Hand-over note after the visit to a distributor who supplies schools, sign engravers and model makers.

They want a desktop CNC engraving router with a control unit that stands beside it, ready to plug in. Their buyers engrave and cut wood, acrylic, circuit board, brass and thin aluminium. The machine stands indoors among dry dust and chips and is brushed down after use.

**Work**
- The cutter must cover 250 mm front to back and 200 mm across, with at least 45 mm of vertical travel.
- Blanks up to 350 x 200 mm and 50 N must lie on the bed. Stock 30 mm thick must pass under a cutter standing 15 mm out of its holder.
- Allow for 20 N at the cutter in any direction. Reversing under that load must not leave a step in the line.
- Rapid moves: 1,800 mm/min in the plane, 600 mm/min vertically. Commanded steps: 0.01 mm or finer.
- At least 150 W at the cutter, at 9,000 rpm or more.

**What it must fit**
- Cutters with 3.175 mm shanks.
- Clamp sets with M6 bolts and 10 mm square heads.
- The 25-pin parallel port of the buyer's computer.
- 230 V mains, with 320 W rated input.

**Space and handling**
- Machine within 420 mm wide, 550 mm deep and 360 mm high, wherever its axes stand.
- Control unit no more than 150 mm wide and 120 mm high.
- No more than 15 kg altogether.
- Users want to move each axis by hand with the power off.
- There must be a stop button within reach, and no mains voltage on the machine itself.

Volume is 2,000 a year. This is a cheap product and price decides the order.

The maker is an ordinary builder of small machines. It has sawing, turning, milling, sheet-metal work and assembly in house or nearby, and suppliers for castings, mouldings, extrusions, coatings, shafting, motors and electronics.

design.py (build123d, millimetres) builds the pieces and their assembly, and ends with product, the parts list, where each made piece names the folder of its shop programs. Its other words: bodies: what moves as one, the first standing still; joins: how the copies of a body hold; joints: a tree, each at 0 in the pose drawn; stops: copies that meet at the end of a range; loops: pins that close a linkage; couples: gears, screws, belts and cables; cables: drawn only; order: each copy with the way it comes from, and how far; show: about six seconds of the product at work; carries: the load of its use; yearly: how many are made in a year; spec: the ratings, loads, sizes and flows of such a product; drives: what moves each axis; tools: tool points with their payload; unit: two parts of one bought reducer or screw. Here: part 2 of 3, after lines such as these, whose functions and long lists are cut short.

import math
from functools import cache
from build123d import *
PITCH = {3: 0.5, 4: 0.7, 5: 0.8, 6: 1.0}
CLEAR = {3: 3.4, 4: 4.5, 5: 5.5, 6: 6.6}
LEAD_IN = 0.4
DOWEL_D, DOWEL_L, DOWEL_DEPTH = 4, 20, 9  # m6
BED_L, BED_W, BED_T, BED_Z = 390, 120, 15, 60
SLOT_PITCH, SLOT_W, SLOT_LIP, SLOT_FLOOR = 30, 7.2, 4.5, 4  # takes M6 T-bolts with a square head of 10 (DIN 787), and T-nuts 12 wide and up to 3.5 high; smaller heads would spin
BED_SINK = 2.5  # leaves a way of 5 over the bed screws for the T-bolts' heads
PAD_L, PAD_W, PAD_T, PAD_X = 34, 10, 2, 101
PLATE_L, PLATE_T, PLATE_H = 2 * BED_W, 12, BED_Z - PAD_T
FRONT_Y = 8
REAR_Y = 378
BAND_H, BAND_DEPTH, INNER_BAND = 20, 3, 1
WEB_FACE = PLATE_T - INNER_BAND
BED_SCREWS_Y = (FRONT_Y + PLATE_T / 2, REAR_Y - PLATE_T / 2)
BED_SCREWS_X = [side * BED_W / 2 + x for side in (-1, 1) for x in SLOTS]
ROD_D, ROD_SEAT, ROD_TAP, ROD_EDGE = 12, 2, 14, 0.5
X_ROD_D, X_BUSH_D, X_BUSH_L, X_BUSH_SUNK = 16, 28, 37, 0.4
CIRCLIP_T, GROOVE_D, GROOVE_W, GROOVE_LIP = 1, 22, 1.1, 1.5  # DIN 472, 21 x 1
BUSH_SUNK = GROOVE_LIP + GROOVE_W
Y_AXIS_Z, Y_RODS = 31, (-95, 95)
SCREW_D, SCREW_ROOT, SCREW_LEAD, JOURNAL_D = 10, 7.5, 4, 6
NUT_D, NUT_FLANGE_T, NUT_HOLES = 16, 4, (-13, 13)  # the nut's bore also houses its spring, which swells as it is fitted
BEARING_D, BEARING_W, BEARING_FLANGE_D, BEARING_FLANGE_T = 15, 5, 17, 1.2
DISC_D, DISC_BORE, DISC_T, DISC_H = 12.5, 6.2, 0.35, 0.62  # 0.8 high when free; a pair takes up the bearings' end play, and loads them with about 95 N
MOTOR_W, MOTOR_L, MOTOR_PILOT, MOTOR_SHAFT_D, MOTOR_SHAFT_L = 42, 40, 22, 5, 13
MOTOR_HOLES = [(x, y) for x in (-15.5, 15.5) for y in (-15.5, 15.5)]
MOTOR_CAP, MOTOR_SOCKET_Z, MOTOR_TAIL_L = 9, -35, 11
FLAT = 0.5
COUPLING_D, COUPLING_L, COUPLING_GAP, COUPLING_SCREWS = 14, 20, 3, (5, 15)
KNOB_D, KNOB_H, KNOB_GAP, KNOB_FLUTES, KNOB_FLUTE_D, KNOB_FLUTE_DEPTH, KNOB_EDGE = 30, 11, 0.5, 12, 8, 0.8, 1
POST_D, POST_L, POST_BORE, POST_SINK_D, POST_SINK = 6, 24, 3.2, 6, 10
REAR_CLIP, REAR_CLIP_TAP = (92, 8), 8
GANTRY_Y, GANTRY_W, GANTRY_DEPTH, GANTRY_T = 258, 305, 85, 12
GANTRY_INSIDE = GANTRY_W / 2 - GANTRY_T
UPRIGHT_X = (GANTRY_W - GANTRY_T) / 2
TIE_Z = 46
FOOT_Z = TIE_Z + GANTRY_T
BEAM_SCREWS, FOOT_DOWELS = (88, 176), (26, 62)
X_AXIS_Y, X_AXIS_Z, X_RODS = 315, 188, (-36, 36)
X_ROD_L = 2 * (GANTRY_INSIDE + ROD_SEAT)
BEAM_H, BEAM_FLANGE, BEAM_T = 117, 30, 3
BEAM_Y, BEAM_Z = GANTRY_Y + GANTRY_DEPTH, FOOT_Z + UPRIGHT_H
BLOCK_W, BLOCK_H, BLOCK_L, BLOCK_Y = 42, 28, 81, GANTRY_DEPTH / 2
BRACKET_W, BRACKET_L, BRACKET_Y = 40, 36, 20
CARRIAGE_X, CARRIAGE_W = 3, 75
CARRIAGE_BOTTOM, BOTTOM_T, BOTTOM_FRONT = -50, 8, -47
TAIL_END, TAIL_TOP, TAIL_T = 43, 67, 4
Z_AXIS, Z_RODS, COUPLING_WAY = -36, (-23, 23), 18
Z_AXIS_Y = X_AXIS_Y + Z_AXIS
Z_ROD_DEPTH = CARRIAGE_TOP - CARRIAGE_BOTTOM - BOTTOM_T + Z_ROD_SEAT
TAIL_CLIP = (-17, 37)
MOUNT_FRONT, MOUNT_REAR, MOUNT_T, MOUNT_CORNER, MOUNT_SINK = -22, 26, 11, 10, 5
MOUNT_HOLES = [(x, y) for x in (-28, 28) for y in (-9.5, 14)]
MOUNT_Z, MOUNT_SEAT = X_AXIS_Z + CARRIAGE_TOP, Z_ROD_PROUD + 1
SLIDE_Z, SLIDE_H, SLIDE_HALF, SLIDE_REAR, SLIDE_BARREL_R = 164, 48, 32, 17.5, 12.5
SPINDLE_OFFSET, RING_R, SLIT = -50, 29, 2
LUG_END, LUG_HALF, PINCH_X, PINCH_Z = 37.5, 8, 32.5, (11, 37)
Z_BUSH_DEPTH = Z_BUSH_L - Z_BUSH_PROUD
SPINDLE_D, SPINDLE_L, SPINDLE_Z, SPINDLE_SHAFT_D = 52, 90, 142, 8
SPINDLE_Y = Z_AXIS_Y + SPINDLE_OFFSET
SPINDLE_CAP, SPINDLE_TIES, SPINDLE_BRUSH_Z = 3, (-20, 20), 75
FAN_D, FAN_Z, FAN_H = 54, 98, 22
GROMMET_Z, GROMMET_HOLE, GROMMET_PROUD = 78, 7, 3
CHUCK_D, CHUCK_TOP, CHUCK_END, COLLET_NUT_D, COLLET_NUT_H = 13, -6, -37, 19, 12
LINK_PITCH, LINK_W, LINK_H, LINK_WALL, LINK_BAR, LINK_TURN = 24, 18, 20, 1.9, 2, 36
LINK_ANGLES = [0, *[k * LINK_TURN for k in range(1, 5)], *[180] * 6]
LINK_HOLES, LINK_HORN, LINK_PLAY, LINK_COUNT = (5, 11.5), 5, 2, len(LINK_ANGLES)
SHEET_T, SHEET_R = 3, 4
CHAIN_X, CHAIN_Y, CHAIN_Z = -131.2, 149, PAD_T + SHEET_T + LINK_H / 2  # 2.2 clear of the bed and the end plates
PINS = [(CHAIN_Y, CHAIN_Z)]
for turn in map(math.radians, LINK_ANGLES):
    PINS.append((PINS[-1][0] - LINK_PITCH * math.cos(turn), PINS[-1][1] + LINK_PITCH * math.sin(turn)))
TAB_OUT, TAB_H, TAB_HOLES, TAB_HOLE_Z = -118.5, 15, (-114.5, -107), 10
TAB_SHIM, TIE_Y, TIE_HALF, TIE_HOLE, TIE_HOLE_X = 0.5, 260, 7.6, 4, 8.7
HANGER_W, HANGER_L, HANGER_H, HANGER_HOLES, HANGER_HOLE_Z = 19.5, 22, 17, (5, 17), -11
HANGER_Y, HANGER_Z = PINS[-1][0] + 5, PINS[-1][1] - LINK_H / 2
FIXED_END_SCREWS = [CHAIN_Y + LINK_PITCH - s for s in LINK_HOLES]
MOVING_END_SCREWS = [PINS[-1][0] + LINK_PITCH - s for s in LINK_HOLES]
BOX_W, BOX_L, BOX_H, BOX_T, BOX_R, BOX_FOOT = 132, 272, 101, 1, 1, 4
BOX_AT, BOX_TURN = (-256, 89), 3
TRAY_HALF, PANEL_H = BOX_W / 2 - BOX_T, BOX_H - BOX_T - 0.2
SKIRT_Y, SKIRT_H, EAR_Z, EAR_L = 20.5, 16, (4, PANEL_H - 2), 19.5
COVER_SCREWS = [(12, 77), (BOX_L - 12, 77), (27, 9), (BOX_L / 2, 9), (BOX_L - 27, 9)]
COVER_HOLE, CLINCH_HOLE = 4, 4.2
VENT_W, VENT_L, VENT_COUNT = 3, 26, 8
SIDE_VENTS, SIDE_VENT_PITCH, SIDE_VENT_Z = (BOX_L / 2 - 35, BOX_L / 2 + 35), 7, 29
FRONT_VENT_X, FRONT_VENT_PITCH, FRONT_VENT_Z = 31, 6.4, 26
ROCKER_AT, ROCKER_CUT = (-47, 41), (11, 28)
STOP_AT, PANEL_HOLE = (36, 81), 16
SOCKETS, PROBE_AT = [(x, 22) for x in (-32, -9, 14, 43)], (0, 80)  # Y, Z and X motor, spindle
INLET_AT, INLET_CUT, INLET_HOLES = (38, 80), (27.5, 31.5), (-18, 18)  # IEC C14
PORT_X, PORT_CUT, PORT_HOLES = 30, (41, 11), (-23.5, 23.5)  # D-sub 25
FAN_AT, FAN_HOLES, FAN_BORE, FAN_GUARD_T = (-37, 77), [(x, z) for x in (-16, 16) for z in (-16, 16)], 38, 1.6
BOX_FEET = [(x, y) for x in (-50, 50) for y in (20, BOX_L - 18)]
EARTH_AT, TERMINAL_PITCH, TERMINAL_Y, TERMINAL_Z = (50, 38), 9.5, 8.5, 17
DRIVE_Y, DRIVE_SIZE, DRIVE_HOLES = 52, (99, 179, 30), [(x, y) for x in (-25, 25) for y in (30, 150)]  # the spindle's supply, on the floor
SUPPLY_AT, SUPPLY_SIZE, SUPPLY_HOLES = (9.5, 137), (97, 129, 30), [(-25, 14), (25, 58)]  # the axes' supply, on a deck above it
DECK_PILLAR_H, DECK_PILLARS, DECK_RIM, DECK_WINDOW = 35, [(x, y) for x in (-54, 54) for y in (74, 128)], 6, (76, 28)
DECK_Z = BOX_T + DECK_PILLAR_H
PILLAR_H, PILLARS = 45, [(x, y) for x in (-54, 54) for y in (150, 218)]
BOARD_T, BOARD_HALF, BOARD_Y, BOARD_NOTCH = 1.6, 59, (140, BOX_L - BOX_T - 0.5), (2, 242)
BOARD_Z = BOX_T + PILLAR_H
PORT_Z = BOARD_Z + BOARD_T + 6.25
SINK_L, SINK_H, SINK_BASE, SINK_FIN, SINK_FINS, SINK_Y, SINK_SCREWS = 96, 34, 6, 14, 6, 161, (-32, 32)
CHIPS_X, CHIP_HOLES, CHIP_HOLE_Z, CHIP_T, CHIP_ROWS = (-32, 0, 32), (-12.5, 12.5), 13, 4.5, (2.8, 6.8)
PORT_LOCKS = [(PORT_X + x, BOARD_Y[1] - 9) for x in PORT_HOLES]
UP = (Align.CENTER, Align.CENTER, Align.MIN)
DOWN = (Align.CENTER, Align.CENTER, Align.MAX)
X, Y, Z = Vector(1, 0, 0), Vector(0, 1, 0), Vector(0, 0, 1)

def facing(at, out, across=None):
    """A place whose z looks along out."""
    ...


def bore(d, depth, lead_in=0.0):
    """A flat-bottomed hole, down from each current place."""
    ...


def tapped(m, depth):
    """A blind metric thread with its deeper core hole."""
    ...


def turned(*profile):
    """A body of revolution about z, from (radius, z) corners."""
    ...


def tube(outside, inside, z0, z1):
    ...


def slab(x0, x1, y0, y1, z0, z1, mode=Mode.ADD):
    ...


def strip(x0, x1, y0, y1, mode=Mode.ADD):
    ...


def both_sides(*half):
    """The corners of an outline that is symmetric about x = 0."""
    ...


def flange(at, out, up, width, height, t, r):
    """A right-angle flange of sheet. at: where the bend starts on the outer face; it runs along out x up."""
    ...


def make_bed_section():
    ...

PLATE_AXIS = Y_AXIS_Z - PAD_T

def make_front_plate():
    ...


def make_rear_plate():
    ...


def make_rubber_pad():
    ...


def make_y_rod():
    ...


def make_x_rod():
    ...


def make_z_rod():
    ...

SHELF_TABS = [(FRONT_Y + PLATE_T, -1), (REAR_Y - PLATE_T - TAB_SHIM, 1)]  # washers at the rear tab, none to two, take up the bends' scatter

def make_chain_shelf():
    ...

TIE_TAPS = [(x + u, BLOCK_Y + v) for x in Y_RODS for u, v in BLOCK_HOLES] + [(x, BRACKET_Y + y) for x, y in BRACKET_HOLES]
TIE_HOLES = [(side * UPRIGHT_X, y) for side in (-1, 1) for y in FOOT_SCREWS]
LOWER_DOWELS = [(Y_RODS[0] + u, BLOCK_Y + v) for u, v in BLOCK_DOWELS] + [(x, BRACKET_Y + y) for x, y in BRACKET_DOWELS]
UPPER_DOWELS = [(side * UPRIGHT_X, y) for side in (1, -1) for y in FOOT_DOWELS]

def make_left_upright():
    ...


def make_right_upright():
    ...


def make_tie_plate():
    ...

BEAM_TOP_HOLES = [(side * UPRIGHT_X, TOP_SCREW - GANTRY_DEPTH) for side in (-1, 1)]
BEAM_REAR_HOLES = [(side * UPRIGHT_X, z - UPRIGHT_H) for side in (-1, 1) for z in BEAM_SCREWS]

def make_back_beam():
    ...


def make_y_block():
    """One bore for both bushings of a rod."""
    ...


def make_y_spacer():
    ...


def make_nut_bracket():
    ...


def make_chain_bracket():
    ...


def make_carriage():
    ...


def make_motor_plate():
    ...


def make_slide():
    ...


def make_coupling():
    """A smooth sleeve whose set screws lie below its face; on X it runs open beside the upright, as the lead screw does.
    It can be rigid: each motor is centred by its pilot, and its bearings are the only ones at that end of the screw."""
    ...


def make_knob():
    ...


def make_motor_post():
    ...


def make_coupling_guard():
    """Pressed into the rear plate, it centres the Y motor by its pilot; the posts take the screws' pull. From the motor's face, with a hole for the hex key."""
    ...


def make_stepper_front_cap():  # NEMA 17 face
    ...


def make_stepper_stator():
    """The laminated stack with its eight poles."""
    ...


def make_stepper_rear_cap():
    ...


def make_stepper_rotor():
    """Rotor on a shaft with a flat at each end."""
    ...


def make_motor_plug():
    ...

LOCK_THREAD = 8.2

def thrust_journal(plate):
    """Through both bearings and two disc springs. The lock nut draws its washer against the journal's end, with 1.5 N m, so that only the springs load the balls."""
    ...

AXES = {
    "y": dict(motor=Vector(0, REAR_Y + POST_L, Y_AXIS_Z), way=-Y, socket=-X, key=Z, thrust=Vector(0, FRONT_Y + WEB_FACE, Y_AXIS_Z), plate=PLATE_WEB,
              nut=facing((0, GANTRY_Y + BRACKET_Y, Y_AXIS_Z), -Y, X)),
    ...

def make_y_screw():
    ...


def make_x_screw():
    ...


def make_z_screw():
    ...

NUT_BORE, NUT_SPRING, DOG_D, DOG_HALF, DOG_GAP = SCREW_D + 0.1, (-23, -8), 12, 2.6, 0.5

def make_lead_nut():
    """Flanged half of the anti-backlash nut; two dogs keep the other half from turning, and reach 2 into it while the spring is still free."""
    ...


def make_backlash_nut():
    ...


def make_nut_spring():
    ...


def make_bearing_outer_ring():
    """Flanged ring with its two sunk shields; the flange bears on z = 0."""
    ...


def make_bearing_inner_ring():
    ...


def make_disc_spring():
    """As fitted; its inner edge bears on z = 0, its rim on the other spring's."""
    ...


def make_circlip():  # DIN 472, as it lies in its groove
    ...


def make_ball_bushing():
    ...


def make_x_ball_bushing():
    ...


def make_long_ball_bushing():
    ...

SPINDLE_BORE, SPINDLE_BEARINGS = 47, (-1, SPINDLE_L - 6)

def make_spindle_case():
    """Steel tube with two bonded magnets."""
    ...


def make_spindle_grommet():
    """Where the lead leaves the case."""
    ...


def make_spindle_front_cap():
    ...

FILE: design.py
def make_spindle_rear_cap():
    """With the second bearing's seat and the two brush guides."""
    r, top, seat = SPINDLE_D / 2, SPINDLE_L, SPINDLE_BEARINGS[1] + 7
    with BuildPart() as cap:
        add(turned((4.5, top + 5), (4.5, seat + 1), (8, seat + 1), (8, seat), (11, seat), (11, top - 7), (SPINDLE_BORE / 2, top - 7), (SPINDLE_BORE / 2, top - SPINDLE_CAP),
                   (r - 0.3, top - SPINDLE_CAP), (r - 0.3, top - 1), (r - 1.5, top), (16, top), (15, top + 3.5), (13, top + 5)))
        for y0, y1 in ((11.5, 22.5), (-22.5, -11.5)):
            slab(-4, 4, y0, y1, SPINDLE_BRUSH_Z - 4.5, top - 7)
        slab(-2.5, 2.5, -21, 21, SPINDLE_BRUSH_Z - 3, SPINDLE_BRUSH_Z + 3, Mode.SUBTRACT)
        with Locations(*[(x, 0, top) for x in SPINDLE_TIES]):
            bore(3.2, 7)
    return cap.part


def make_spindle_brush():
    with BuildPart() as brush:
        slab(-2.5, 2.5, 9.05, 21, SPINDLE_BRUSH_Z - 3, SPINDLE_BRUSH_Z + 3)
    return brush.part


def make_spindle_armature():
    """Shaft with its laminated core of twelve slots."""
    r, (front, rear) = SPINDLE_SHAFT_D / 2, SPINDLE_BEARINGS
    with BuildPart() as armature:
        add(turned((0, -24), (r, -24), (r, front + 7), (5, front + 7), (5, 19), (17, 19), (17, 59), (5, 59), (5, rear), (r, rear), (r, FAN_Z + FAN_H - 1), (0, FAN_Z + FAN_H - 1)))
        with Locations((0, 0, 19)):
            with PolarLocations(15, 12):
                Box(5, 2, 40, align=UP, mode=Mode.SUBTRACT)
        for x in (-r, r - FLAT):  # a seat for each set screw, with full shaft below it
            slab(x, x + FLAT, -r, r, CHUCK_SCREW_Z - 2.5, CHUCK_SCREW_Z + 2.5, Mode.SUBTRACT)
    return armature.part


def make_spindle_winding():
    """The winding's head, which is led to the commutator."""
    with BuildPart() as winding:
        add(turned((5, 59), (15, 59), (15, 63), (12, 67), (9, 69), (9, SPINDLE_BRUSH_Z + 6), (5, SPINDLE_BRUSH_Z + 6)))
    return winding.part


def make_spindle_fan():
    r = FAN_D / 2
    with BuildPart() as fan:
        add(turned((r - 2, 0), (r, 0), (r, FAN_H - 1), (r - 1, FAN_H), (17, FAN_H), (17, FAN_H - 2), (r - 2, FAN_H - 2)))
        add(tube(13, SPINDLE_SHAFT_D, 0, FAN_H - 2))
        with PolarLocations(15.75, 8):
            Box(20, 1.5, FAN_H - 2, align=UP)
    return fan.part


CHUCK_SCREW_Z, CHUCK_BORE = CHUCK_TOP - 9, SPINDLE_SHAFT_D - 0.02  # shrunk on, down to the shaft's end


def make_collet_chuck():  # ER11 taper, thread M14 x 0.75
    r, nose = CHUCK_D / 2, CHUCK_END - 8
    with BuildPart() as chuck:
        add(turned((CHUCK_BORE / 2 + LEAD_IN, CHUCK_TOP), (CHUCK_BORE / 2, CHUCK_TOP - LEAD_IN), (CHUCK_BORE / 2, -24), (2, -24),
                   (2, nose + 14), (3.55, nose + 14), (5.5, nose), (7, nose), (7, CHUCK_END), (r, CHUCK_END + 0.5), (r, CHUCK_TOP)))
        for x in (-r, r - 0.5):  # spanner flats
            slab(x, x + 0.5, -r, r, CHUCK_END + 1, CHUCK_END + 8, Mode.SUBTRACT)
        with Locations(facing((r, 0, CHUCK_SCREW_Z), X)):
            bore(4, CHUCK_D)
    return chuck.part


def make_collet():  # ER11, for shanks of 3.175
    nose, end = CHUCK_END - 8, CHUCK_END - COLLET_NUT_H
    with BuildPart() as collet:
        add(turned((1.59, end), (3.9, end), (5.5, nose - 1.5), (5.5, nose), (3.69, nose + 13), (1.59, nose + 13)))
        with Locations((0, 0, end)):
            with PolarLocations(3.5, 4):
                Box(5, 0.3, 13, align=UP, mode=Mode.SUBTRACT)
    return collet.part


def make_collet_nut():
    r, end = COLLET_NUT_D / 2, CHUCK_END - COLLET_NUT_H
    with BuildPart() as nut:
        add(turned((3.9, end), (r - 1.5, end), (r, end + 1.5), (r, CHUCK_END - 0.5), (r - 0.5, CHUCK_END), (7, CHUCK_END), (7, end + 2.5), (5.5, end + 2.5)))
        with Locations((0, 0, end)):
            with PolarLocations(9.5, 6):  # 17 across flats
                Box(2, 10, 7, align=UP, mode=Mode.SUBTRACT)
    return nut.part


# ---------------------------------------------------------------- drag chain and cable fittings


def chain_link(eye, pin, bars):
    """Along x from the eye to the pin; the outside of the bend is -z. bars: (from, to, side) of each cross bar."""
    half, r = LINK_W / 2, LINK_H / 2 - 0.2
    inner = half - LINK_WALL - 0.1
    with BuildPart() as link:
        for present, x, outer, reach in ((eye, 0, half, LINK_PITCH / 2 + 2), (pin, LINK_PITCH, inner, -LINK_PITCH / 2 - 2)):
            with BuildSketch(Plane.XZ.offset(outer - LINK_WALL), Plane.XZ.offset(-outer)):
                strip(*sorted((x, x + reach)), -r, r)
                if present:
                    with Locations((x, 0)):
                        Circle(r)
                if present and not x:  # two horns stop the link straight and bent
                    Polygon((0, 0), (-r, 0), (-r, -LINK_HORN), align=None)
                    Polygon((0, 0), (-r, LINK_HORN), (-r, 0), align=None, rotation=-LINK_TURN)
            extrude(amount=LINK_WALL)
        for y in (-half, inner - LINK_WALL):
            slab(LINK_PITCH / 2 - 2, LINK_PITCH / 2 + 2, y, y + half - inner + LINK_WALL, -r, r)
        for x0, x1, side in bars:
            slab(x0, x1, LINK_WALL - inner, inner - LINK_WALL, *sorted((side * LINK_H / 2, side * (LINK_H / 2 - LINK_BAR))))
        with Locations(*[facing((0, side * half, 0), Y * side) for side in (-1, 1)]):
            if eye:
                bore(5, LINK_WALL)
        with Locations(*[facing((LINK_PITCH, side * inner, 0), Y * side) for side in (-1, 1)]):
            if pin:
                Cylinder(2.45, half - inner, align=UP)
    return link.part


def make_chain_link():
    return chain_link(True, True, [(10, 23, -1), (10, 19, 1)])


def make_chain_fixed_end():
    with BuildPart() as end:
        add(chain_link(False, True, [(0, 23, -1)]))
        with Locations(*[(x, 0, 0) for x in LINK_HOLES]):
            bore(CLEAR[3], LINK_H)
    return end.part


def make_chain_moving_end():
    with BuildPart() as end:
        add(chain_link(True, False, [(9, LINK_PITCH, 1)]))
        with Locations(*[(LINK_PITCH - x, 0, LINK_H) for x in LINK_HOLES]):
            bore(CLEAR[3], LINK_H)
    return end.part


CABLE_D, CLIP_BORE, SMALL_CLIP_BORE, CLIP_T, CLIP_REACH = 4.5, 8.4, 4, 1.2, 11  # the clips squeeze two cables, and one


def p_clip(inside):
    """Its loop lies along y, beside the screw."""
    with BuildPart() as clip:
        with BuildSketch(Plane.XZ):
            strip(-CLIP_REACH, 5, 0, 2 * CLIP_T)
            with Locations((-CLIP_REACH, inside / 2 + CLIP_T)):
                Circle(inside / 2 + CLIP_T)
                Circle(inside / 2, mode=Mode.SUBTRACT)
        extrude(amount=4.5, both=True)
        with Locations((0, 0, 2 * CLIP_T)):
            bore(CLEAR[4], 2 * CLIP_T)
    return clip.part


def make_cable_clip():
    return p_clip(CLIP_BORE)


def make_small_clip():
    return p_clip(SMALL_CLIP_BORE)


def make_cable_tie():
    """Through the shelf, from its underside, and over the three cables."""
    top = SHEET_T + CABLE_D - 0.2
    with BuildPart() as tie:
        with BuildSketch(Plane.XZ) as loop:
            strip(-TIE_HALF - 0.5, TIE_HALF + 0.5, -1, top + 1)
            fillet(loop.vertices(), 1)
            strip(0.5 - TIE_HALF, TIE_HALF - 0.5, 0, top, Mode.SUBTRACT)
        extrude(amount=1.25, both=True)
        slab(-TIE_HALF, 4 - TIE_HALF, -2.3, 2.3, top, top + 3.5)
    return tie.part


# ---------------------------------------------------------------- control box

BEND = BOX_T + BOX_R
row = lambda middle, pitch, count: [middle + (k - (count - 1) / 2) * pitch for k in range(count)]
FRONT_VENTS = [(x, FRONT_VENT_Z) for x in row(FRONT_VENT_X, FRONT_VENT_PITCH, VENT_COUNT)]
COVER_VENTS = [(y, SIDE_VENT_Z) for middle in SIDE_VENTS for y in row(middle, SIDE_VENT_PITCH, VENT_COUNT)]
REAR_SCREWS = [*[(FAN_AT[0] + x, FAN_AT[1] + z) for x, z in FAN_HOLES], *[(INLET_AT[0] + x, INLET_AT[1]) for x in INLET_HOLES], *[(PORT_X + x, PORT_Z) for x in PORT_HOLES]]
FLOOR_SCREWS = [*[(x, DRIVE_Y + y) for x, y in DRIVE_HOLES], *DECK_PILLARS, *PILLARS]
SUPPLY_SCREWS = [(SUPPLY_AT[0] - x, SUPPLY_AT[1] - y) for x, y in SUPPLY_HOLES]


def front_openings():
    with BuildSketch() as openings:
        with Locations(*FRONT_VENTS):
            SlotOverall(VENT_L, VENT_W, rotation=90)
        with Locations(ROCKER_AT):
            Rectangle(*ROCKER_CUT)
        with Locations(STOP_AT):
            Circle(PANEL_HOLE / 2)
    return openings.sketch


def rear_openings():
    with BuildSketch() as openings:
        with Locations(FAN_AT):
            Circle(FAN_BORE / 2)
        with Locations(*SOCKETS, PROBE_AT):
            Circle(PANEL_HOLE / 2)
        with Locations(INLET_AT):
            Rectangle(*INLET_CUT)
        with Locations((PORT_X, PORT_Z)):
            Rectangle(*PORT_CUT)
        with Locations(*REAR_SCREWS):
            Circle(CLEAR[3] / 2)
    return openings.sketch


def make_box_tray():
    """Floor, front and rear in one blank; skirts and ears carry the cover's clinch nuts."""
    flat = TRAY_HALF - BEND
    with BuildPart() as tray:
        slab(-flat, flat, BEND, BOX_L - BEND, 0, BOX_T)
        for y, way in ((0, 1), (BOX_L, -1)):
            add(flange((0, y + way * BEND, 0), Y * -way, Z, 2 * flat, PANEL_H, BOX_T, BOX_R))
            for side in (-1, 1):
                add(flange((side * flat, y, sum(EAR_Z) / 2), X * side, Y * way, EAR_Z[1] - EAR_Z[0], EAR_L, BOX_T, BOX_R))
        for side in (-1, 1):
            add(flange((side * flat, BOX_L / 2, 0), X * side, Z, BOX_L - 2 * SKIRT_Y, SKIRT_H, BOX_T, BOX_R))
        with Locations(*[facing((side * TRAY_HALF, y, z), X * side) for side in (-1, 1) for y, z in COVER_SCREWS]):
            bore(CLINCH_HOLE, BOX_T)
        extrude(Plane.XZ * front_openings(), -BOX_T, mode=Mode.SUBTRACT)
        extrude(Plane.XZ.offset(-BOX_L) * rear_openings(), BOX_T, mode=Mode.SUBTRACT)
        for d, spots in ((CLEAR[3], FLOOR_SCREWS), (CLEAR[4], [EARTH_AT])):
            with Locations(*[(x, y, BOX_T) for x, y in spots]):
                bore(d, BOX_T)
    return tray.part


def make_box_cover():
    flat = BOX_W / 2 - BEND
    with BuildPart() as cover:
        slab(-flat, flat, 0, BOX_L, BOX_H - BOX_T, BOX_H)
        for side in (-1, 1):
            add(flange((side * flat, BOX_L / 2, BOX_H), X * side, -Z, BOX_L, BOX_H, BOX_T, BOX_R))
        with BuildSketch(Plane.YZ):
            with Locations(*COVER_VENTS):
                SlotOverall(VENT_L, VENT_W, rotation=90)
            with Locations(*COVER_SCREWS):
                Circle(COVER_HOLE / 2)
        extrude(amount=BOX_W / 2, both=True, mode=Mode.SUBTRACT)
    return cover.part


def make_box_foot():
    with BuildPart() as foot:
        Cone(5, 6, BOX_FOOT, align=DOWN)
    return foot.part


# The panel's fittings have its outer face at z = 0 and the box below it.


def make_switch_housing():
    w, l = ROCKER_CUT
    with BuildPart() as housing:
        slab(-7.5, 7.5, -15.5, 15.5, 0, 2)
        slab(0.1 - w / 2, w / 2 - 0.1, 0.1 - l / 2, l / 2 - 0.1, -18, 0)
        with BuildSketch(Plane.YZ):  # catches
            Polygon(*both_sides((l / 2 - 0.2, -7), (l / 2 + 0.4, -2), (l / 2 + 0.4, -BOX_T)), align=None)
        extrude(amount=3, both=True)
        slab(-4.9, 4.9, -11.6, 11.6, -5, 2, Mode.SUBTRACT)
        for y in (-8, 8):  # tabs
            slab(-3.15, 3.15, y - 0.4, y + 0.4, -26, -18)
    return housing.part


def make_switch_rocker():
    with BuildPart() as rocker:
        with BuildSketch(Plane.YZ):
            Polygon((-11.5, -5), (11.5, -5), (11.5, 2.6), (0, 3.2), (-11.5, 7), align=None)
        extrude(amount=4.8, both=True)
    return rocker.part


def make_stop_body():
    with BuildPart() as body:
        add(turned((0, -30), (7.7, -30), (7.7, -12), (PANEL_HOLE / 2 - 0.1, -12), (PANEL_HOLE / 2 - 0.1, 0), (10, 0), (10, 6), (9, 7), (5.05, 7), (5.05, -6), (0, -6)))
        with GridLocations(7, 7, 2, 2):  # tabs of two breaking contacts
            slab(-1.4, 1.4, -0.25, 0.25, -37, -30)
    return body.part


def make_stop_button():
    with BuildPart() as button:
        with BuildSketch(Plane.XZ):
            with BuildLine():
                Polyline((0, 21), (0, -2), (5, -2), (5, 11), (13, 11), (13, 17))
                RadiusArc((13, 17), (0, 21), -24)
            make_face()
        revolve(axis=Axis.Z)
    return button.part


def make_panel_nut():
    with BuildPart() as nut:
        add(hexagon(19, 0, 3))
        with Locations((0, 0, 3)):
            bore(PANEL_HOLE - 0.2, 3)
    return nut.part


def make_round_socket():  # GX16
    r = PANEL_HOLE / 2 - 0.1
    with BuildPart() as socket:
        add(turned((0, -12), (5, -12), (5, -8), (r, -8), (r, 0), (9.5, 0), (9.5, 1.5), (r, 1.5), (r, 7), (6.3, 7), (6.3, -2), (0, -2)))
        slab(5.5, 6.4, -0.9, 0.9, -2, 7)  # key
    return socket.part


def make_round_plug():  # GX16
    with BuildPart() as plug:
        add(turned((0, -2), (6.25, -2), (6.25, 7), (PANEL_HOLE / 2 - 0.1, 7), (PANEL_HOLE / 2 - 0.1, 2), (9.2, 2), (9.2, 11), (7.5, 12), (7.5, 26), (5, 30), (5, 35), (0, 35)))
        slab(5.4, 6.3, -1, 1, -2, 7, Mode.SUBTRACT)
    return plug.part


def make_mains_inlet():  # IEC C14 with a fuse drawer
    w, h = INLET_CUT
    with BuildPart() as inlet:
        with BuildSketch():
            Polygon(*both_sides((15, -17), (22, -3), (22, 3), (15, 17)), align=None)
        extrude(amount=3)
        slab(0.2 - w / 2, w / 2 - 0.2, 0.2 - h / 2, h / 2 - 0.2, -19, 0)
        with BuildSketch(Plane.XY.offset(3)):
            Polygon(*both_sides((12.2, -4), (12.2, 8), (7.7, 12.5)), align=None)
        extrude(amount=-17, mode=Mode.SUBTRACT)
        slab(-11, 11, -14, -7, 2, 3, Mode.SUBTRACT)
        for x, y in ((-7, 2), (0, 6), (7, 2)):  # pins and their tabs
            slab(x - 1, x + 1, y - 2, y + 2, -26, 0)
        with Locations(*[(x, 0, 3) for x in INLET_HOLES]):
            bore(CLEAR[3], 3)
    return inlet.part


def make_box_fan():
    with BuildPart() as fan:
        with BuildSketch():
            RectangleRounded(40, 40, 3)
            Circle(FAN_BORE / 2, mode=Mode.SUBTRACT)
            Circle(10)
            with PolarLocations(14.5, 7):
                Rectangle(11, 3, rotation=20)
            with Locations(*FAN_HOLES):
                Circle(CLEAR[3] / 2, mode=Mode.SUBTRACT)
        extrude(amount=10)
    return fan.part


def make_fan_guard():
    """Three rings on a cross with eyes."""
    with BuildPart() as guard:
        with BuildSketch():
            for r in (FAN_BORE / 2 + 1, 13.5, 7):
                Circle(r)
                Circle(r - 1.2, mode=Mode.SUBTRACT)
            for turn in (45, -45):
                Rectangle(2 * math.hypot(*FAN_HOLES[0]), 1.2, rotation=turn)
            with Locations(*FAN_HOLES):
                Circle(3.3)
                Circle(CLEAR[3] / 2, mode=Mode.SUBTRACT)
        extrude(amount=FAN_GUARD_T)
    return guard.part


def make_port_socket():  # D-sub 25, right-angled; from the panel's inner face
    with BuildPart() as port:
        slab(-26.5, 26.5, -6.25, 6.25, -4, 0)
        slab(-26.5, 26.5, -6.25, 3.5, -12.5, -4)
        with BuildSketch():
            Polygon(*both_sides((18, -4), (19.3, 4)), align=None)
        extrude(amount=6.2)
        with Locations(*[(x, 1.42, 6.2) for x in row(0, 2.77, 13)], *[(x, -1.42, 6.2) for x in row(0, 2.77, 12)]):
            bore(1.1, 4)
        with Locations(*[(x, 0) for x in PORT_HOLES]):
            bore(3, 6)
    return port.part


def make_jack_screw():
    with BuildPart() as screw:
        add(hexagon(4.8, 0, 4.8))
        add(turned(*shank(3, 6), (0, 0)))
        with Locations((0, 0, 4.8)):
            bore(2.5, 4)
    return screw.part


def switching_supply(size, terminals, holes):
    """A perforated case with its terminals in a step at y = 0."""
    w, l, h = size
    with BuildPart() as supply:
        slab(-w / 2, w / 2, 0, l, 0, h)
        slab(2 - w / 2, w / 2, 0, 16, 8, h, Mode.SUBTRACT)
        slab(-terminals * TERMINAL_PITCH / 2, terminals * TERMINAL_PITCH / 2, 2, 15, 8, TERMINAL_Z + 3)
        with Locations((0, TERMINAL_Y, TERMINAL_Z + 3)):
            with GridLocations(TERMINAL_PITCH, 1, terminals, 1):
                Box(8, 10, 3, align=DOWN, mode=Mode.SUBTRACT)
        with Locations((0, l / 2 + 8, h)):
            with GridLocations(12, 36, 7, int((l - 16) // 36)):
                Box(6, 28, 0.8, align=DOWN, mode=Mode.SUBTRACT)
        with Locations(*[facing((x, y, 0), -Z) for x, y in holes]):
            bore(3, 6)
    return supply.part


def make_power_supply():
    return switching_supply(SUPPLY_SIZE, 5, SUPPLY_HOLES)


def make_spindle_supply():
    return switching_supply(DRIVE_SIZE, 7, DRIVE_HOLES)


DECK_MIDDLE, DECK_SINK = (0, (DECK_PILLARS[0][1] + DECK_PILLARS[-1][1]) / 2), 6.8  # for ISO 10642 M3


def deck_outline():
    """With a window for the air from the supply below."""
    with BuildSketch() as outline:
        with Locations(DECK_MIDDLE):
            RectangleRounded(*[b - a + 2 * DECK_RIM for a, b in zip(DECK_PILLARS[0], DECK_PILLARS[-1])], 3)
            RectangleRounded(*DECK_WINDOW, 5, mode=Mode.SUBTRACT)
    return outline.sketch


def make_supply_deck():
    with BuildPart() as deck:
        extrude(deck_outline(), SHEET_T)
        with Locations(*[(x, y, SHEET_T) for x, y in DECK_PILLARS]):
            bore(CLEAR[3], SHEET_T, (DECK_SINK - CLEAR[3]) / 2)
        with Locations(*[(x, y, SHEET_T) for x, y in SUPPLY_SCREWS]):
            bore(CLEAR[3], SHEET_T)
    return deck.part


def hexagon_spacer(height):
    with BuildPart() as pillar:
        add(hexagon(5, 0, height))
        with Locations(facing((0, 0, 0), -Z), facing((0, 0, height), Z)):
            bore(3, 8)
    return pillar.part


def make_board_pillar():
    return hexagon_spacer(PILLAR_H)


def make_deck_pillar():
    return hexagon_spacer(DECK_PILLAR_H)


def make_earth_lug():
    with BuildPart() as lug:
        with BuildSketch():
            Circle(4)
            strip(-2, 2, -14, 0)
            Circle(2.15, mode=Mode.SUBTRACT)
        extrude(amount=0.8)
        slab(-2, 2, -14, -7, 0, 4)
    return lug.part


BOARD_HOLES = [*PILLARS, *[(x, SINK_Y - SINK_BASE / 2) for x in SINK_SCREWS]]
BOARD_OUTLINE = [(-BOARD_HALF, BOARD_Y[0]), (BOARD_HALF, BOARD_Y[0]), (BOARD_HALF, BOARD_Y[1]), (BOARD_NOTCH[0], BOARD_Y[1]), BOARD_NOTCH, (-BOARD_HALF, BOARD_NOTCH[1])]


def make_driver_board():
    with BuildPart() as board:
        with BuildSketch() as outline:
            Polygon(*BOARD_OUTLINE, align=None)
            fillet(outline.vertices(), 1)
            with Locations(*BOARD_HOLES, *PORT_LOCKS):
                Circle(1.6, mode=Mode.SUBTRACT)
        extrude(amount=BOARD_T)
    return board.part


SINK_TAPS, SINK_TAP = [(x + dx, CHIP_HOLE_Z) for x in CHIPS_X for dx in CHIP_HOLES], 6


def sink_section():
    """The chips' face at x = 0; the fins point away from it."""
    with BuildSketch() as section:
        strip(-SINK_BASE, 0, 0, SINK_H)
        with Locations(*[(-SINK_BASE - SINK_FIN / 2 + 1, z) for z in row(SINK_H / 2 + 1.5, 5.8, SINK_FINS)]):
            SlotOverall(SINK_FIN + 2, 2)
    return section.sketch


def make_heat_sink():
    with BuildPart() as sink:
        extrude(Plane.YZ * sink_section(), SINK_L / 2, both=True)
        with Locations(*[facing((x, 0, z), Y) for x, z in SINK_TAPS]):
            bore(3, SINK_BASE)
        with Locations(*[facing((x, -SINK_BASE / 2, 0), -Z) for x in SINK_SCREWS]):
            tapped(3, SINK_TAP)
    return sink.part


def make_driver_chip():  # HZIP25
    with BuildPart() as chip:
        slab(-14.6, 14.6, 0, CHIP_T, 4.5, 20.2)
        for y in CHIP_ROWS:  # leads
            slab(-12.3, 12.3, y - 0.2, y + 0.2, 0, 4.5 if y < CHIP_T else 3)
        slab(-12.3, 12.3, *CHIP_ROWS, 2.6, 3)
        with Locations(*[facing((x, CHIP_T, CHIP_HOLE_Z), Y) for x in CHIP_HOLES]):
            bore(3.2, CHIP_T)
    return chip.part


def make_spindle_connector():
    """Two poles, mated; along y."""
    with BuildPart() as connector:
        slab(-4, 4, 0, 14, 0, 12)
        slab(-4.8, 4.8, 12, 28, 0, 13)
        slab(-1.5, 1.5, 7, 19, 12, 15)  # latch
    return connector.part


# ---------------------------------------------------------------- standard parts

HEAD_D = {3: 5.5, 4: 7, 5: 8.5, 6: 10}
KEY = {3: 2.5, 4: 3, 5: 4, 6: 5}
NUT_FLATS = {3: 5.5, 4: 7, 5: 8, 6: 10}
LOCK_NUT = {3: (2.4, 4), 4: (3.2, 5), 5: (4.7, 6.2), 6: (5.2, 7)}


def hexagon(flats, z0, z1):
    with BuildSketch(Plane.XY.offset(z0)) as outline:
        RegularPolygon(flats / 2, 6, major_radius=False)
    return extrude(outline.sketch, z1 - z0, mode=Mode.PRIVATE)


def shank(m, length):
    return [(0, -length), (0.38 * m, -length), (m / 2, 0.12 * m - length), (m / 2, 0)]


@cache
def cap_screw(m, length):  # ISO 4762
    r = HEAD_D[m] / 2
    with BuildPart() as screw:
        add(turned(*shank(m, length), (r, 0), (r, 0.9 * m), (0.9 * r, m), (0, m)))
        add(hexagon(KEY[m], 0.45 * m, m), mode=Mode.SUBTRACT)
    return screw.part


@cache
def button_screw(m, length):  # ISO 7380
    r, h = {3: 2.85, 4: 3.8, 6: 5.25}[m], 0.55 * m
    with BuildPart() as screw:
        with BuildSketch(Plane.XZ):
            with BuildLine():
                Polyline((0.4 * r, h), (0, h), *shank(m, length), (r, 0), (r, 0.15 * h))
                RadiusArc((r, 0.15 * h), (0.4 * r, h), -1.3 * r)
            make_face()
        revolve(axis=Axis.Z)
        add(hexagon(0.65 * m, 0.4 * h, h), mode=Mode.SUBTRACT)
    return screw.part


@cache
def sunk_screw(m, length):  # ISO 10642
    r = 1.12 * m
    with BuildPart() as screw:
        add(turned(*shank(m, length)[:-1], (m / 2, m / 2 - r), (r, 0), (0, 0)))
        add(hexagon(2 * m / 3, -0.4 * m, 0), mode=Mode.SUBTRACT)
    return screw.part


def make_dowel():  # ISO 2338
    r, edge = DOWEL_D / 2, 0.4
    with BuildPart() as pin:
        add(turned((0, 0), (r - edge, 0), (r, edge), (r, DOWEL_L - edge), (r - edge, DOWEL_L), (0, DOWEL_L)))
    return pin.part


@cache
def set_screw(m, length):  # ISO 4026
    with BuildPart() as screw:
        add(turned(*shank(m, length), (0, 0)))
        add(hexagon(m / 2, -1.5, 0), mode=Mode.SUBTRACT)
    return screw.part


@cache
def lock_nut(m):  # ISO 10511
    metal, height = LOCK_NUT[m]
    with BuildPart() as nut:
        add(hexagon(NUT_FLATS[m], 0, metal))
        add(turned((0, metal), (0.47 * NUT_FLATS[m], metal), (0.4 * NUT_FLATS[m], height), (0, height)))
        with Locations((0, 0, height)):
            bore(m, height)
    return nut.part


def make_clinch_nut():  # M3
    with BuildPart() as nut:
        add(turned((1.5, -0.9), (CLINCH_HOLE / 2, -0.9), (CLINCH_HOLE / 2, 0), (3.15, 0), (3.15, 1.5), (1.5, 1.5)))
    return nut.part


WASHER = {3: (7, 3.2, 0.5), 4: (9, 4.3, 0.8), 5: (10, 5.3, 1), 6: (12, 6.4, 1.6)}


@cache
def washer(m):  # ISO 7089
    outside, inside, t = WASHER[m]
    with BuildPart() as ring:
        add(tube(outside, inside, 0, t))
    return ring.part


def make_spindle_bearing_inner():  # 608
    with BuildPart() as ring:
        add(tube(12.5, SPINDLE_SHAFT_D, 0, 7))
    return ring.part


def make_spindle_bearing_outer():
    with BuildPart() as ring:
        add(tube(22, 12.6, 0, 7))
    return ring.part


# ---------------------------------------------------------------- places

END_PLATES = [Pos(0, FRONT_Y, PAD_T), Pos(0, REAR_Y, PAD_T) * Rot(0, 0, 180)]
TIE = Pos(0, GANTRY_Y, TIE_Z)
BEAM = Pos(0, BEAM_Y, BEAM_Z)
BLOCKS = [Pos(x, GANTRY_Y + BLOCK_Y, Y_AXIS_Z) for x in Y_RODS]
BRACKET = Pos(0, GANTRY_Y + BRACKET_Y, Y_AXIS_Z)
HANGER = Pos(-GANTRY_INSIDE, HANGER_Y, HANGER_Z)
CARRIAGE = Pos(CARRIAGE_X, X_AXIS_Y, X_AXIS_Z)
BUSH_ENDS = [place * facing((0, side * (BLOCK_L / 2 - BUSH_SUNK), 0), Y * -side, X) for place in BLOCKS for side in (-1, 1)]
X_BUSH_ENDS = [CARRIAGE * facing((side * (CARRIAGE_W / 2 - X_BUSH_SUNK), 0, z), X * -side) for side in (-1, 1) for z in X_RODS]
MOUNT = Pos(CARRIAGE_X, Z_AXIS_Y, MOUNT_Z)
SLIDE = Pos(CARRIAGE_X, Z_AXIS_Y, SLIDE_Z)
SPINDLE = Pos(CARRIAGE_X, SPINDLE_Y, SPINDLE_Z)
ARMATURE = SPINDLE * Rot(0, 0, -90)
MOTORS = [facing(a["motor"], a["way"], a["socket"]) for a in AXES.values()]
ROTORS = [facing(a["motor"], a["way"], a["key"]) for a in AXES.values()]
KNOBS = [rotor * Pos(0, 0, -MOTOR_L - KNOB_GAP) * Rot(180, 0, 0) for rotor in ROTORS]
SCREWS = [facing(a["thrust"] - a["way"] * BEARING_FLANGE_T, -a["way"], a["key"]) for a in AXES.values()]
NUTS = [a["nut"] for a in AXES.values()]
DISCS = [facing(a["thrust"] + a["way"] * (a["plate"] + BEARING_FLANGE_T), a["way"]) for a in AXES.values()]
LOCKS = [place * Pos(0, 0, 2 * DISC_H) for place in DISCS]
BEARINGS = [place for a in AXES.values() for place in (facing(a["thrust"], -a["way"]), facing(a["thrust"] + a["way"] * a["plate"], a["way"]))]
ROD_ENDS = [*[plate * facing((x, BAND_DEPTH, PLATE_AXIS), -Y) for plate in END_PLATES for x in Y_RODS],
            *[facing((side * GANTRY_W / 2, X_AXIS_Y, X_AXIS_Z + z), X * side) for side in (1, -1) for z in X_RODS]]
link_at = lambda y, z, turn: facing((CHAIN_X, y, z), Z.rotate(Axis.X, -turn), (-Y).rotate(Axis.X, -turn))
LINKS = [link_at(*pin, turn) for pin, turn in zip(PINS, LINK_ANGLES)]
CLIPS = [CARRIAGE * Pos(*TAIL_CLIP, TAIL_TOP), facing((-UPRIGHT_X, BEAM_Y + BEAM_T, FOOT_Z + BEAM_SCREWS[0]), Y, -Z),
         END_PLATES[1] * facing((REAR_CLIP[0], 0, REAR_CLIP[1]), -Y, -Z)]
CLIP_HEADS = [place * Pos(0, 0, 2 * CLIP_T + WASHER[4][2]) for place in CLIPS]
CONNECTOR = MOUNT * Pos(-30, 7, MOUNT_T + 5)  # hangs on its two leads
BOX = Pos(*BOX_AT, BOX_FOOT) * Rot(0, 0, BOX_TURN)
BOX_X, BOX_Y = X.rotate(Axis.Z, BOX_TURN), Y.rotate(Axis.Z, BOX_TURN)
on_front = lambda x, z: BOX * facing((x, 0, z), -Y, X)
on_rear = lambda x, z: BOX * facing((x, BOX_L, z), Y, -X)
under_floor = lambda x, y: BOX * facing((x, y, 0), -Z)
behind = lambda t: Pos(0, 0, -t) * Rot(180, 0, 0)
SINK = BOX * Pos(0, SINK_Y, BOARD_Z + BOARD_T)
DECK = BOX * Pos(0, 0, DECK_Z)

if __name__ == "__main__":
    bed, pad, y_rod, x_rod, z_rod, block, post = make_bed_section(), make_rubber_pad(), make_y_rod(), make_x_rod(), make_z_rod(), make_y_block(), make_motor_post()

    front_cap, stator, rear_cap, rotor, plug = make_stepper_front_cap(), make_stepper_stator(), make_stepper_rear_cap(), make_stepper_rotor(), make_motor_plug()
    coupling, knob, nut, half_nut, spring = make_coupling(), make_knob(), make_lead_nut(), make_backlash_nut(), make_nut_spring()
    outer, inner, bushing, long_bushing = make_bearing_outer_ring(), make_bearing_inner_ring(), make_ball_bushing(), make_long_ball_bushing()
    link, clip, brush, race, cone = make_chain_link(), make_cable_clip(), make_spindle_brush(), make_spindle_bearing_outer(), make_spindle_bearing_inner()
    foot, socket, round_plug, panel_nut, pillar = make_box_foot(), make_round_socket(), make_round_plug(), make_panel_nut(), make_board_pillar()
    chip, jack_screw, clinch_nut, deck_pillar = make_driver_chip(), make_jack_screw(), make_clinch_nut(), make_deck_pillar()
    dowel, circlip, disc, y_spacer, x_bushing = make_dowel(), make_circlip(), make_disc_spring(), make_y_spacer(), make_x_ball_bushing()
    assembly = Compound(children=[
        *[Pos(side * BED_W / 2, 0, BED_Z) * bed for side in (-1, 1)],  # Bed section
        *[Pos(x, y, BED_Z + SLOT_FLOOR - BED_SINK) * cap_screw(4, 8) for y in BED_SCREWS_Y for x in BED_SCREWS_X],  # Bed screw
        END_PLATES[0] * make_front_plate(),  # Front plate-1
        END_PLATES[1] * make_rear_plate(),  # Rear plate-1
        *[Pos(side * PAD_X, y, 0) * pad for y in BED_SCREWS_Y for side in (-1, 1)],  # Rubber pad
        *[facing((x, FRONT_Y + WEB_FACE - ROD_SEAT, Y_AXIS_Z), Y) * y_rod for x in Y_RODS],  # Y rod
        *[end * washer(6) for end in ROD_ENDS],  # Rod washer
        *[end * Pos(0, 0, WASHER[6][2]) * cap_screw(6, 20) for end in ROD_ENDS],  # Rod screw
        *[MOTORS[0] * Pos(x, y, 0) * post for x, y in MOTOR_HOLES],  # Motor post
        *[MOTORS[0] * Pos(x, y, POST_L + PLATE_T - POST_SINK) * cap_screw(3, 30) for x, y in MOTOR_HOLES],  # Y motor screw
        ROTORS[0] * make_coupling_guard(),  # Coupling guard-1
        Pos(0, 0, PAD_T) * make_chain_shelf(),  # Chain shelf-1
        *[facing((x, y - way * SHEET_T, PAD_T + TAB_HOLE_Z), Y * -way) * button_screw(3, 8) for y, way in SHELF_TABS for x in TAB_HOLES],  # Shelf screw
        *[facing((x, SHELF_TABS[1][0], PAD_T + TAB_HOLE_Z), Y) * washer(3) for x in TAB_HOLES],  # Shelf washer
        Pos(CHAIN_X, TIE_Y, PAD_T) * make_cable_tie(),  # Cable tie-1
        TIE * make_tie_plate(),  # Tie plate-1
        *[TIE * Pos(x, y, GANTRY_T - DOWEL_L) * dowel for x, y in LOWER_DOWELS],  # Dowel
        *[TIE * Pos(x, y) * dowel for x, y in UPPER_DOWELS],  # Dowel
        *[place * block for place in BLOCKS],  # Y block
        BRACKET * make_nut_bracket(),  # Nut bracket-1
        *[TIE * facing((x, y, -BLOCK_H), -Z) * cap_screw(4, 35) for x, y in TIE_TAPS],  # Block screw
        Pos(-UPRIGHT_X, GANTRY_Y, FOOT_Z) * make_left_upright(),  # Left upright-1
        Pos(UPRIGHT_X, GANTRY_Y, FOOT_Z) * make_right_upright(),  # Right upright-1
        *[TIE * facing((x, y, 0), -Z) * cap_screw(5, 22) for x, y in TIE_HOLES],  # Foot screw
        *[facing((-X_ROD_L / 2, X_AXIS_Y, X_AXIS_Z + z), X) * x_rod for z in X_RODS],  # X rod
        *[MOTORS[1] * Pos(x, y, GANTRY_T) * cap_screw(3, 16) for x, y in MOTOR_HOLES],  # X motor screw
        BEAM * make_back_beam(),  # Back beam-1
        *[BEAM * Pos(x, y, BEAM_T) * cap_screw(5, 12) for x, y in BEAM_TOP_HOLES],  # Beam top screw
        *[BEAM * facing((x, BEAM_T, z), Y) * cap_screw(4, 10) for x, z in BEAM_REAR_HOLES[1:]],  # Beam screw
        *[place * clip for place in CLIPS[:2]],  # Cable clip
        CLIPS[2] * make_small_clip(),  # Small clip-1
        *[place * Pos(0, 0, 2 * CLIP_T) * washer(4) for place in CLIPS],  # Clip washer
        CLIP_HEADS[0] * button_screw(4, 8),  # Tail clip screw-1
        CLIP_HEADS[1] * cap_screw(4, 12),  # Beam clip screw-1
        CLIP_HEADS[2] * button_screw(4, 10),  # Rear clip screw-1
        HANGER * make_chain_bracket(),  # Chain bracket-1
        *[HANGER * facing((SHEET_T, y, HANGER_HOLE_Z), X) * button_screw(3, 8) for y in HANGER_HOLES],  # Bracket screw
        CARRIAGE * make_carriage(),  # Carriage-1
        *[place * bushing for place in BUSH_ENDS],  # Ball bushing
        *[place * Pos(0, 0, -CIRCLIP_T) * circlip for place in BUSH_ENDS],  # Circlip
        *[place * facing((0, 0, 0), Y) * y_spacer for place in BLOCKS],  # Y spacer
        *[place * x_bushing for place in X_BUSH_ENDS],  # X ball bushing
        *[MOUNT * Pos(x, 0, -Z_ROD_DEPTH) * z_rod for x in Z_RODS],  # Z rod
        *[CARRIAGE * facing((x, Z_AXIS, CARRIAGE_BOTTOM), -Z) * cap_screw(4, 12) for x in Z_RODS],  # Z rod screw
        MOUNT * make_motor_plate(),  # Motor plate-1
        *[MOUNT * Pos(x, y, MOUNT_T - MOUNT_SINK) * cap_screw(4, 12) for x, y in MOUNT_HOLES],  # Motor plate screw
        *[MOTORS[2] * Pos(x, y, MOUNT_T - MOUNT_SINK) * cap_screw(3, 10) for x, y in MOTOR_HOLES],  # Z motor screw
        SLIDE * make_slide(),  # Slide-1
        *[SLIDE * Pos(x, 0, SLIDE_H - Z_BUSH_DEPTH) * long_bushing for x in Z_RODS],  # Long ball bushing
        *[SLIDE * facing((PINCH_X, SPINDLE_OFFSET - LUG_HALF, z), -Y) * cap_screw(4, 16) for z in PINCH_Z],  # Pinch screw
        *[place * front_cap for place in MOTORS],  # Stepper front cap
        *[place * stator for place in MOTORS],  # Stepper stator
        *[place * rear_cap for place in MOTORS],  # Stepper rear cap
        *[place * facing((x, y, 3 - MOTOR_L), -Z) * button_screw(3, 32) for place in MOTORS for x, y in MOTOR_HOLES],  # Stepper tie screw
        *[place * rotor for place in ROTORS],  # Stepper rotor
        *[place * plug for place in MOTORS],  # Motor plug
        *[place * Pos(0, 0, COUPLING_GAP) * coupling for place in ROTORS],  # Coupling
        *[place * facing((d / 2 - FLAT + 4, 0, COUPLING_GAP + z), X) * set_screw(3, 4) for place in ROTORS for d, z in zip((MOTOR_SHAFT_D, JOURNAL_D), COUPLING_SCREWS)],  # Coupling screw
        *[place * knob for place in KNOBS],  # Knob
        *[place * facing((MOTOR_SHAFT_D / 2 - FLAT + 10, 0, KNOB_H / 2), X) * set_screw(4, 10) for place in KNOBS],  # Knob screw
        SCREWS[0] * make_y_screw(),  # Y lead screw-1
        SCREWS[1] * make_x_screw(),  # X lead screw-1
        SCREWS[2] * make_z_screw(),  # Z lead screw-1
        *[place * nut for place in NUTS],  # Lead nut
        *[place * half_nut for place in NUTS],  # Backlash nut
        *[place * Pos(0, 0, NUT_SPRING[0]) * spring for place in NUTS],  # Nut spring
        *[place * Pos(x, 0, NUT_FLANGE_T) * cap_screw(4, 12) for place in NUTS for x in NUT_HOLES],  # Nut screw
        *[place * outer for place in BEARINGS],  # Bearing outer ring
        *[place * inner for place in BEARINGS],  # Bearing inner ring
        *[place * disc for first, lock in zip(DISCS, LOCKS) for place in (first, lock * Rot(180, 0, 0))],  # Disc spring
        *[place * washer(5) for place in LOCKS],  # Lock washer
        *[place * Pos(0, 0, WASHER[5][2]) * lock_nut(5) for place in LOCKS],  # Lock nut
        SPINDLE * make_spindle_case(),  # Spindle case-1
        SPINDLE * facing((-SPINDLE_D / 2, 0, GROMMET_Z), -X) * make_spindle_grommet(),  # Spindle grommet-1
        SPINDLE * make_spindle_front_cap(),  # Spindle front cap-1
        SPINDLE * make_spindle_rear_cap(),  # Spindle rear cap-1
        *[SPINDLE * Pos(x, 0, SPINDLE_L) * button_screw(3, 88) for x in SPINDLE_TIES],  # Spindle tie screw
        *[SPINDLE * Rot(0, 0, turn) * brush for turn in (0, 180)],  # Spindle brush
        *[SPINDLE * Pos(0, 0, z) * race for z in SPINDLE_BEARINGS],  # Spindle outer ring
        *[SPINDLE * Pos(0, 0, z) * cone for z in SPINDLE_BEARINGS],  # Spindle inner ring
        ARMATURE * make_spindle_armature(),  # Spindle armature-1
        ARMATURE * make_spindle_winding(),  # Spindle winding-1
        ARMATURE * Pos(0, 0, FAN_Z) * make_spindle_fan(),  # Spindle fan-1
        ARMATURE * make_collet_chuck(),  # Collet chuck-1
        *[ARMATURE * facing((side * CHUCK_D / 2, 0, CHUCK_SCREW_Z), X * side) * set_screw(4, 3) for side in (1, -1)],  # Chuck screw
        ARMATURE * make_collet(),  # Collet-1
        ARMATURE * make_collet_nut(),  # Collet nut-1
        link_at(CHAIN_Y + LINK_PITCH, CHAIN_Z, 0) * make_chain_fixed_end(),  # Chain fixed end-1
        *[place * link for place in LINKS],  # Chain link
        link_at(*PINS[-1], 180) * make_chain_moving_end(),  # Chain moving end-1
        *[Pos(CHAIN_X, y, PAD_T + SHEET_T + LINK_BAR) * button_screw(3, 5) for y in FIXED_END_SCREWS],  # Chain screw
        *[Pos(CHAIN_X, y, HANGER_Z + LINK_BAR) * button_screw(3, 5) for y in MOVING_END_SCREWS],  # Chain screw
        CONNECTOR * make_spindle_connector(),  # Spindle connector-1
        BOX * make_box_tray(),  # Box tray-1
        BOX * make_box_cover(),  # Box cover-1
        *[BOX * facing((side * BOX_W / 2, y, z), X * side) * button_screw(3, 5) for side in (-1, 1) for y, z in COVER_SCREWS],  # Cover screw
        *[BOX * facing((side * (TRAY_HALF - BOX_T), y, z), X * -side) * clinch_nut for side in (-1, 1) for y, z in COVER_SCREWS],  # Clinch nut
        *[BOX * Pos(x, y) * foot for x, y in BOX_FEET],  # Box foot
        on_front(*ROCKER_AT) * make_switch_housing(),  # Switch housing-1
        on_front(*ROCKER_AT) * make_switch_rocker(),  # Switch rocker-1
        on_front(*STOP_AT) * make_stop_body(),  # Stop body-1
        on_front(*STOP_AT) * make_stop_button(),  # Stop button-1
        *[on_rear(*at) * socket for at in SOCKETS[:3]],  # Round socket
        on_rear(*SOCKETS[3]) * socket,  # Spindle socket-1
        on_rear(*PROBE_AT) * socket,  # Probe socket-1
        *[on_rear(*at) * round_plug for at in SOCKETS[:3]],  # Round plug
        on_rear(*SOCKETS[3]) * round_plug,  # Spindle plug-1
        *[place * behind(BOX_T) * panel_nut for place in (*[on_rear(*at) for at in SOCKETS], on_rear(*PROBE_AT), on_front(*STOP_AT))],  # Panel nut
        on_rear(*INLET_AT) * make_mains_inlet(),  # Mains inlet-1
        *[on_rear(*INLET_AT) * Pos(x, 0, 3) * button_screw(3, 10) for x in INLET_HOLES],  # Inlet screw
        on_rear(*FAN_AT) * behind(BOX_T) * make_box_fan(),  # Box fan-1
        on_rear(*FAN_AT) * make_fan_guard(),  # Fan guard-1
        *[on_rear(*FAN_AT) * Pos(x, z, FAN_GUARD_T) * button_screw(3, 20) for x, z in FAN_HOLES],  # Fan screw
        *[on_rear(*INLET_AT) * Pos(x, 0) * behind(BOX_T) * lock_nut(3) for x in INLET_HOLES],  # Small nut
        *[on_rear(*FAN_AT) * Pos(x, z) * behind(BOX_T + 10) * lock_nut(3) for x, z in FAN_HOLES],  # Small nut
        under_floor(*EARTH_AT) * button_screw(4, 8),  # Earth screw-1
        BOX * Pos(*EARTH_AT, BOX_T) * make_earth_lug(),  # Earth lug-1
        BOX * Pos(*EARTH_AT, BOX_T + 0.8) * lock_nut(4),  # Earth nut-1
        BOX * Pos(0, DRIVE_Y, BOX_T) * make_spindle_supply(),  # Spindle supply-1
        *[BOX * Pos(x, y, BOX_T) * deck_pillar for x, y in DECK_PILLARS],  # Deck pillar
        DECK * make_supply_deck(),  # Supply deck-1
        *[DECK * Pos(x, y, SHEET_T) * sunk_screw(3, 8) for x, y in DECK_PILLARS],  # Deck screw
        DECK * Pos(*SUPPLY_AT, SHEET_T) * Rot(0, 0, 180) * make_power_supply(),  # Power supply-1
        *[DECK * facing((x, y, 0), -Z) * button_screw(3, 6) for x, y in SUPPLY_SCREWS],  # Supply screw
        *[BOX * Pos(x, y, BOX_T) * pillar for x, y in PILLARS],  # Board pillar
        *[under_floor(x, y) * button_screw(3, 6) for x, y in FLOOR_SCREWS],  # Floor screw
        BOX * Pos(0, 0, BOARD_Z) * make_driver_board(),  # Driver board-1
        *[BOX * Pos(x, y, BOARD_Z + BOARD_T) * button_screw(3, 6) for x, y in PILLARS],  # Board screw
        SINK * make_heat_sink(),  # Heat sink-1
        *[SINK * facing((x, -SINK_BASE / 2, -BOARD_T), -Z) * button_screw(3, 6) for x in SINK_SCREWS],  # Sink screw
        *[SINK * Pos(x, 0) * chip for x in CHIPS_X],  # Driver chip
        *[SINK * facing((x, CHIP_T, z), Y) * button_screw(3, 10) for x, z in SINK_TAPS],  # Chip screw
        on_rear(PORT_X, PORT_Z) * Pos(0, 0, -BOX_T) * make_port_socket(),  # Port socket-1
        *[on_rear(PORT_X, PORT_Z) * Pos(x, 0) * jack_screw for x in PORT_HOLES],  # Jack screw
    ])

# ---------------------------------------------------------------- product


def some(name, first, last=None):
    """The names of copies first to last; with one number, of the first so many."""
    return [f"{name}-{k}" for k in (range(first, last + 1) if last else range(1, first + 1))]


def made(name, material, finish):
    return {name: {"folder": name.lower().replace(" ", "_"), "material": material, "finish": finish}}


def bought(name, what, finish, grams=None, threads=None, **more):
    return {name: {"bought": what, "finish": finish, **({"grams": grams} if grams else {}), **({"threads": threads} if threads else {}), **more}}


def thread(male, d, start, end, pitch=None):
    return {"male": male, "d": d, "pitch": pitch or PITCH[d], "from": list(start), "to": list(end)}


def put(copies, way=None, travel=30, **more):
    return {"put": [copies] if isinstance(copies, str) else copies, **({"from": list(way), "travel": travel} if way is not None else {}), **more}


def group(name, *steps):
    return {"group": name, "steps": list(steps)}


EXTRUDED, BAR, SHAFTING = "aluminium 6063-T6", "aluminium 6061-T6", "hardened shaft steel"
ALU, BLACK, BLACK_STEEL = "aluminium", "black anodised", "blackened steel"
STEPPER = f"stepper motor NEMA 17, 42 x 40, 1.5 A, 0.4 N m, shafts with flats ordered {MOTOR_SHAFT_L} long in front and {MOTOR_TAIL_L} behind"
SCREW_SET = "lead screw Tr10x4 (P2) with machined ends and two-part nut"
FLANGED = "flanged ball bearing F696ZZ 6 x 15 x 5"
SPINDLE_MOTOR = "DC spindle motor 48 V 5 A 200 W 10000 rpm, 52 x 90, with fan"
ROCKER = "rocker switch KCD3, 250 V 15 A, snap-in"
STOP = "emergency stop button 16 mm, latching, breaking two poles, 250 V 5 A"
CHAIN = "drag chain, 10 wide and 16 high inside, 18 x 20 outside, pitch 24, R38, with end links"
lock_thread = lambda axis: [thread(True, 5, (0, 0, -thrust_journal(AXES[axis]["plate"])), (0, 0, -thrust_journal(AXES[axis]["plate"]) - LOCK_THREAD))]
spacer_threads = lambda height: [thread(False, 3, (0, 0, 0), (0, 0, 8)), thread(False, 3, (0, 0, height), (0, 0, height - 8))]
SOCKET_THREADS = [thread(True, PANEL_HOLE - 0.2, (0, 0, 0), (0, 0, -8), 1), thread(True, PANEL_HOLE - 0.2, (0, 0, 1.5), (0, 0, 7), 1)]
PLUG_THREAD = [thread(False, PANEL_HOLE - 0.2, (0, 0, 2), (0, 0, 7), 1)]

# On the machine, every screw without a lock nut, the set screws too, goes in with medium thread locker; no join is listed for it
pieces = {
    **made("Bed section", EXTRUDED, ALU), **made("Front plate", EXTRUDED, ALU), **made("Rear plate", EXTRUDED, ALU),
    **made("Y rod", SHAFTING, "chrome"), **made("X rod", SHAFTING, "chrome"), **made("Z rod", SHAFTING, "chrome"),
    **made("Chain shelf", "aluminium 5052-H32", ALU), **made("Chain bracket", "aluminium 5052-H32", ALU),
    **made("Tie plate", EXTRUDED, ALU), **made("Y block", EXTRUDED, ALU), **made("Nut bracket", BAR, ALU),
    **made("Left upright", EXTRUDED, ALU), **made("Right upright", EXTRUDED, ALU), **made("Back beam", EXTRUDED, ALU),
    **made("Carriage", EXTRUDED, ALU), **made("Motor plate", BAR, BLACK), **made("Slide", EXTRUDED, ALU),
    **made("Coupling", BAR, ALU), **made("Knob", EXTRUDED, BLACK), **made("Motor post", "brass C360", "brass"),
    **made("Nut spring", "spring steel", "steel"), **made("Coupling guard", BAR, ALU), **made("Y spacer", EXTRUDED, ALU),
    **bought("Circlip", "internal circlip DIN 472, 21 x 1", BLACK_STEEL, 1, material="spring steel", flexible=True),
    **bought("Disc spring", "disc spring DIN 2093 C, 12.5 x 6.2 x 0.35, free height 0.8", BLACK_STEEL, 0.3, material="spring steel"),
    **bought("Rubber pad", "self-adhesive rubber pad 34 x 10 x 2", "black rubber", 1, material="rubber"),
    **bought("Ball bushing", "linear ball bushing LM12UU 12 x 21 x 30", BLACK_STEEL, 32),
    **bought("X ball bushing", "linear ball bushing LM16UU 16 x 28 x 37", BLACK_STEEL, 69),
    **bought("Long ball bushing", "linear ball bushing LM10LUU 10 x 19 x 55", "steel", 58),
    **bought("Stepper front cap", STEPPER, ALU, 30, [thread(False, 3, (x, y, 0), (x, y, -MOTOR_CAP)) for x, y in MOTOR_HOLES]),
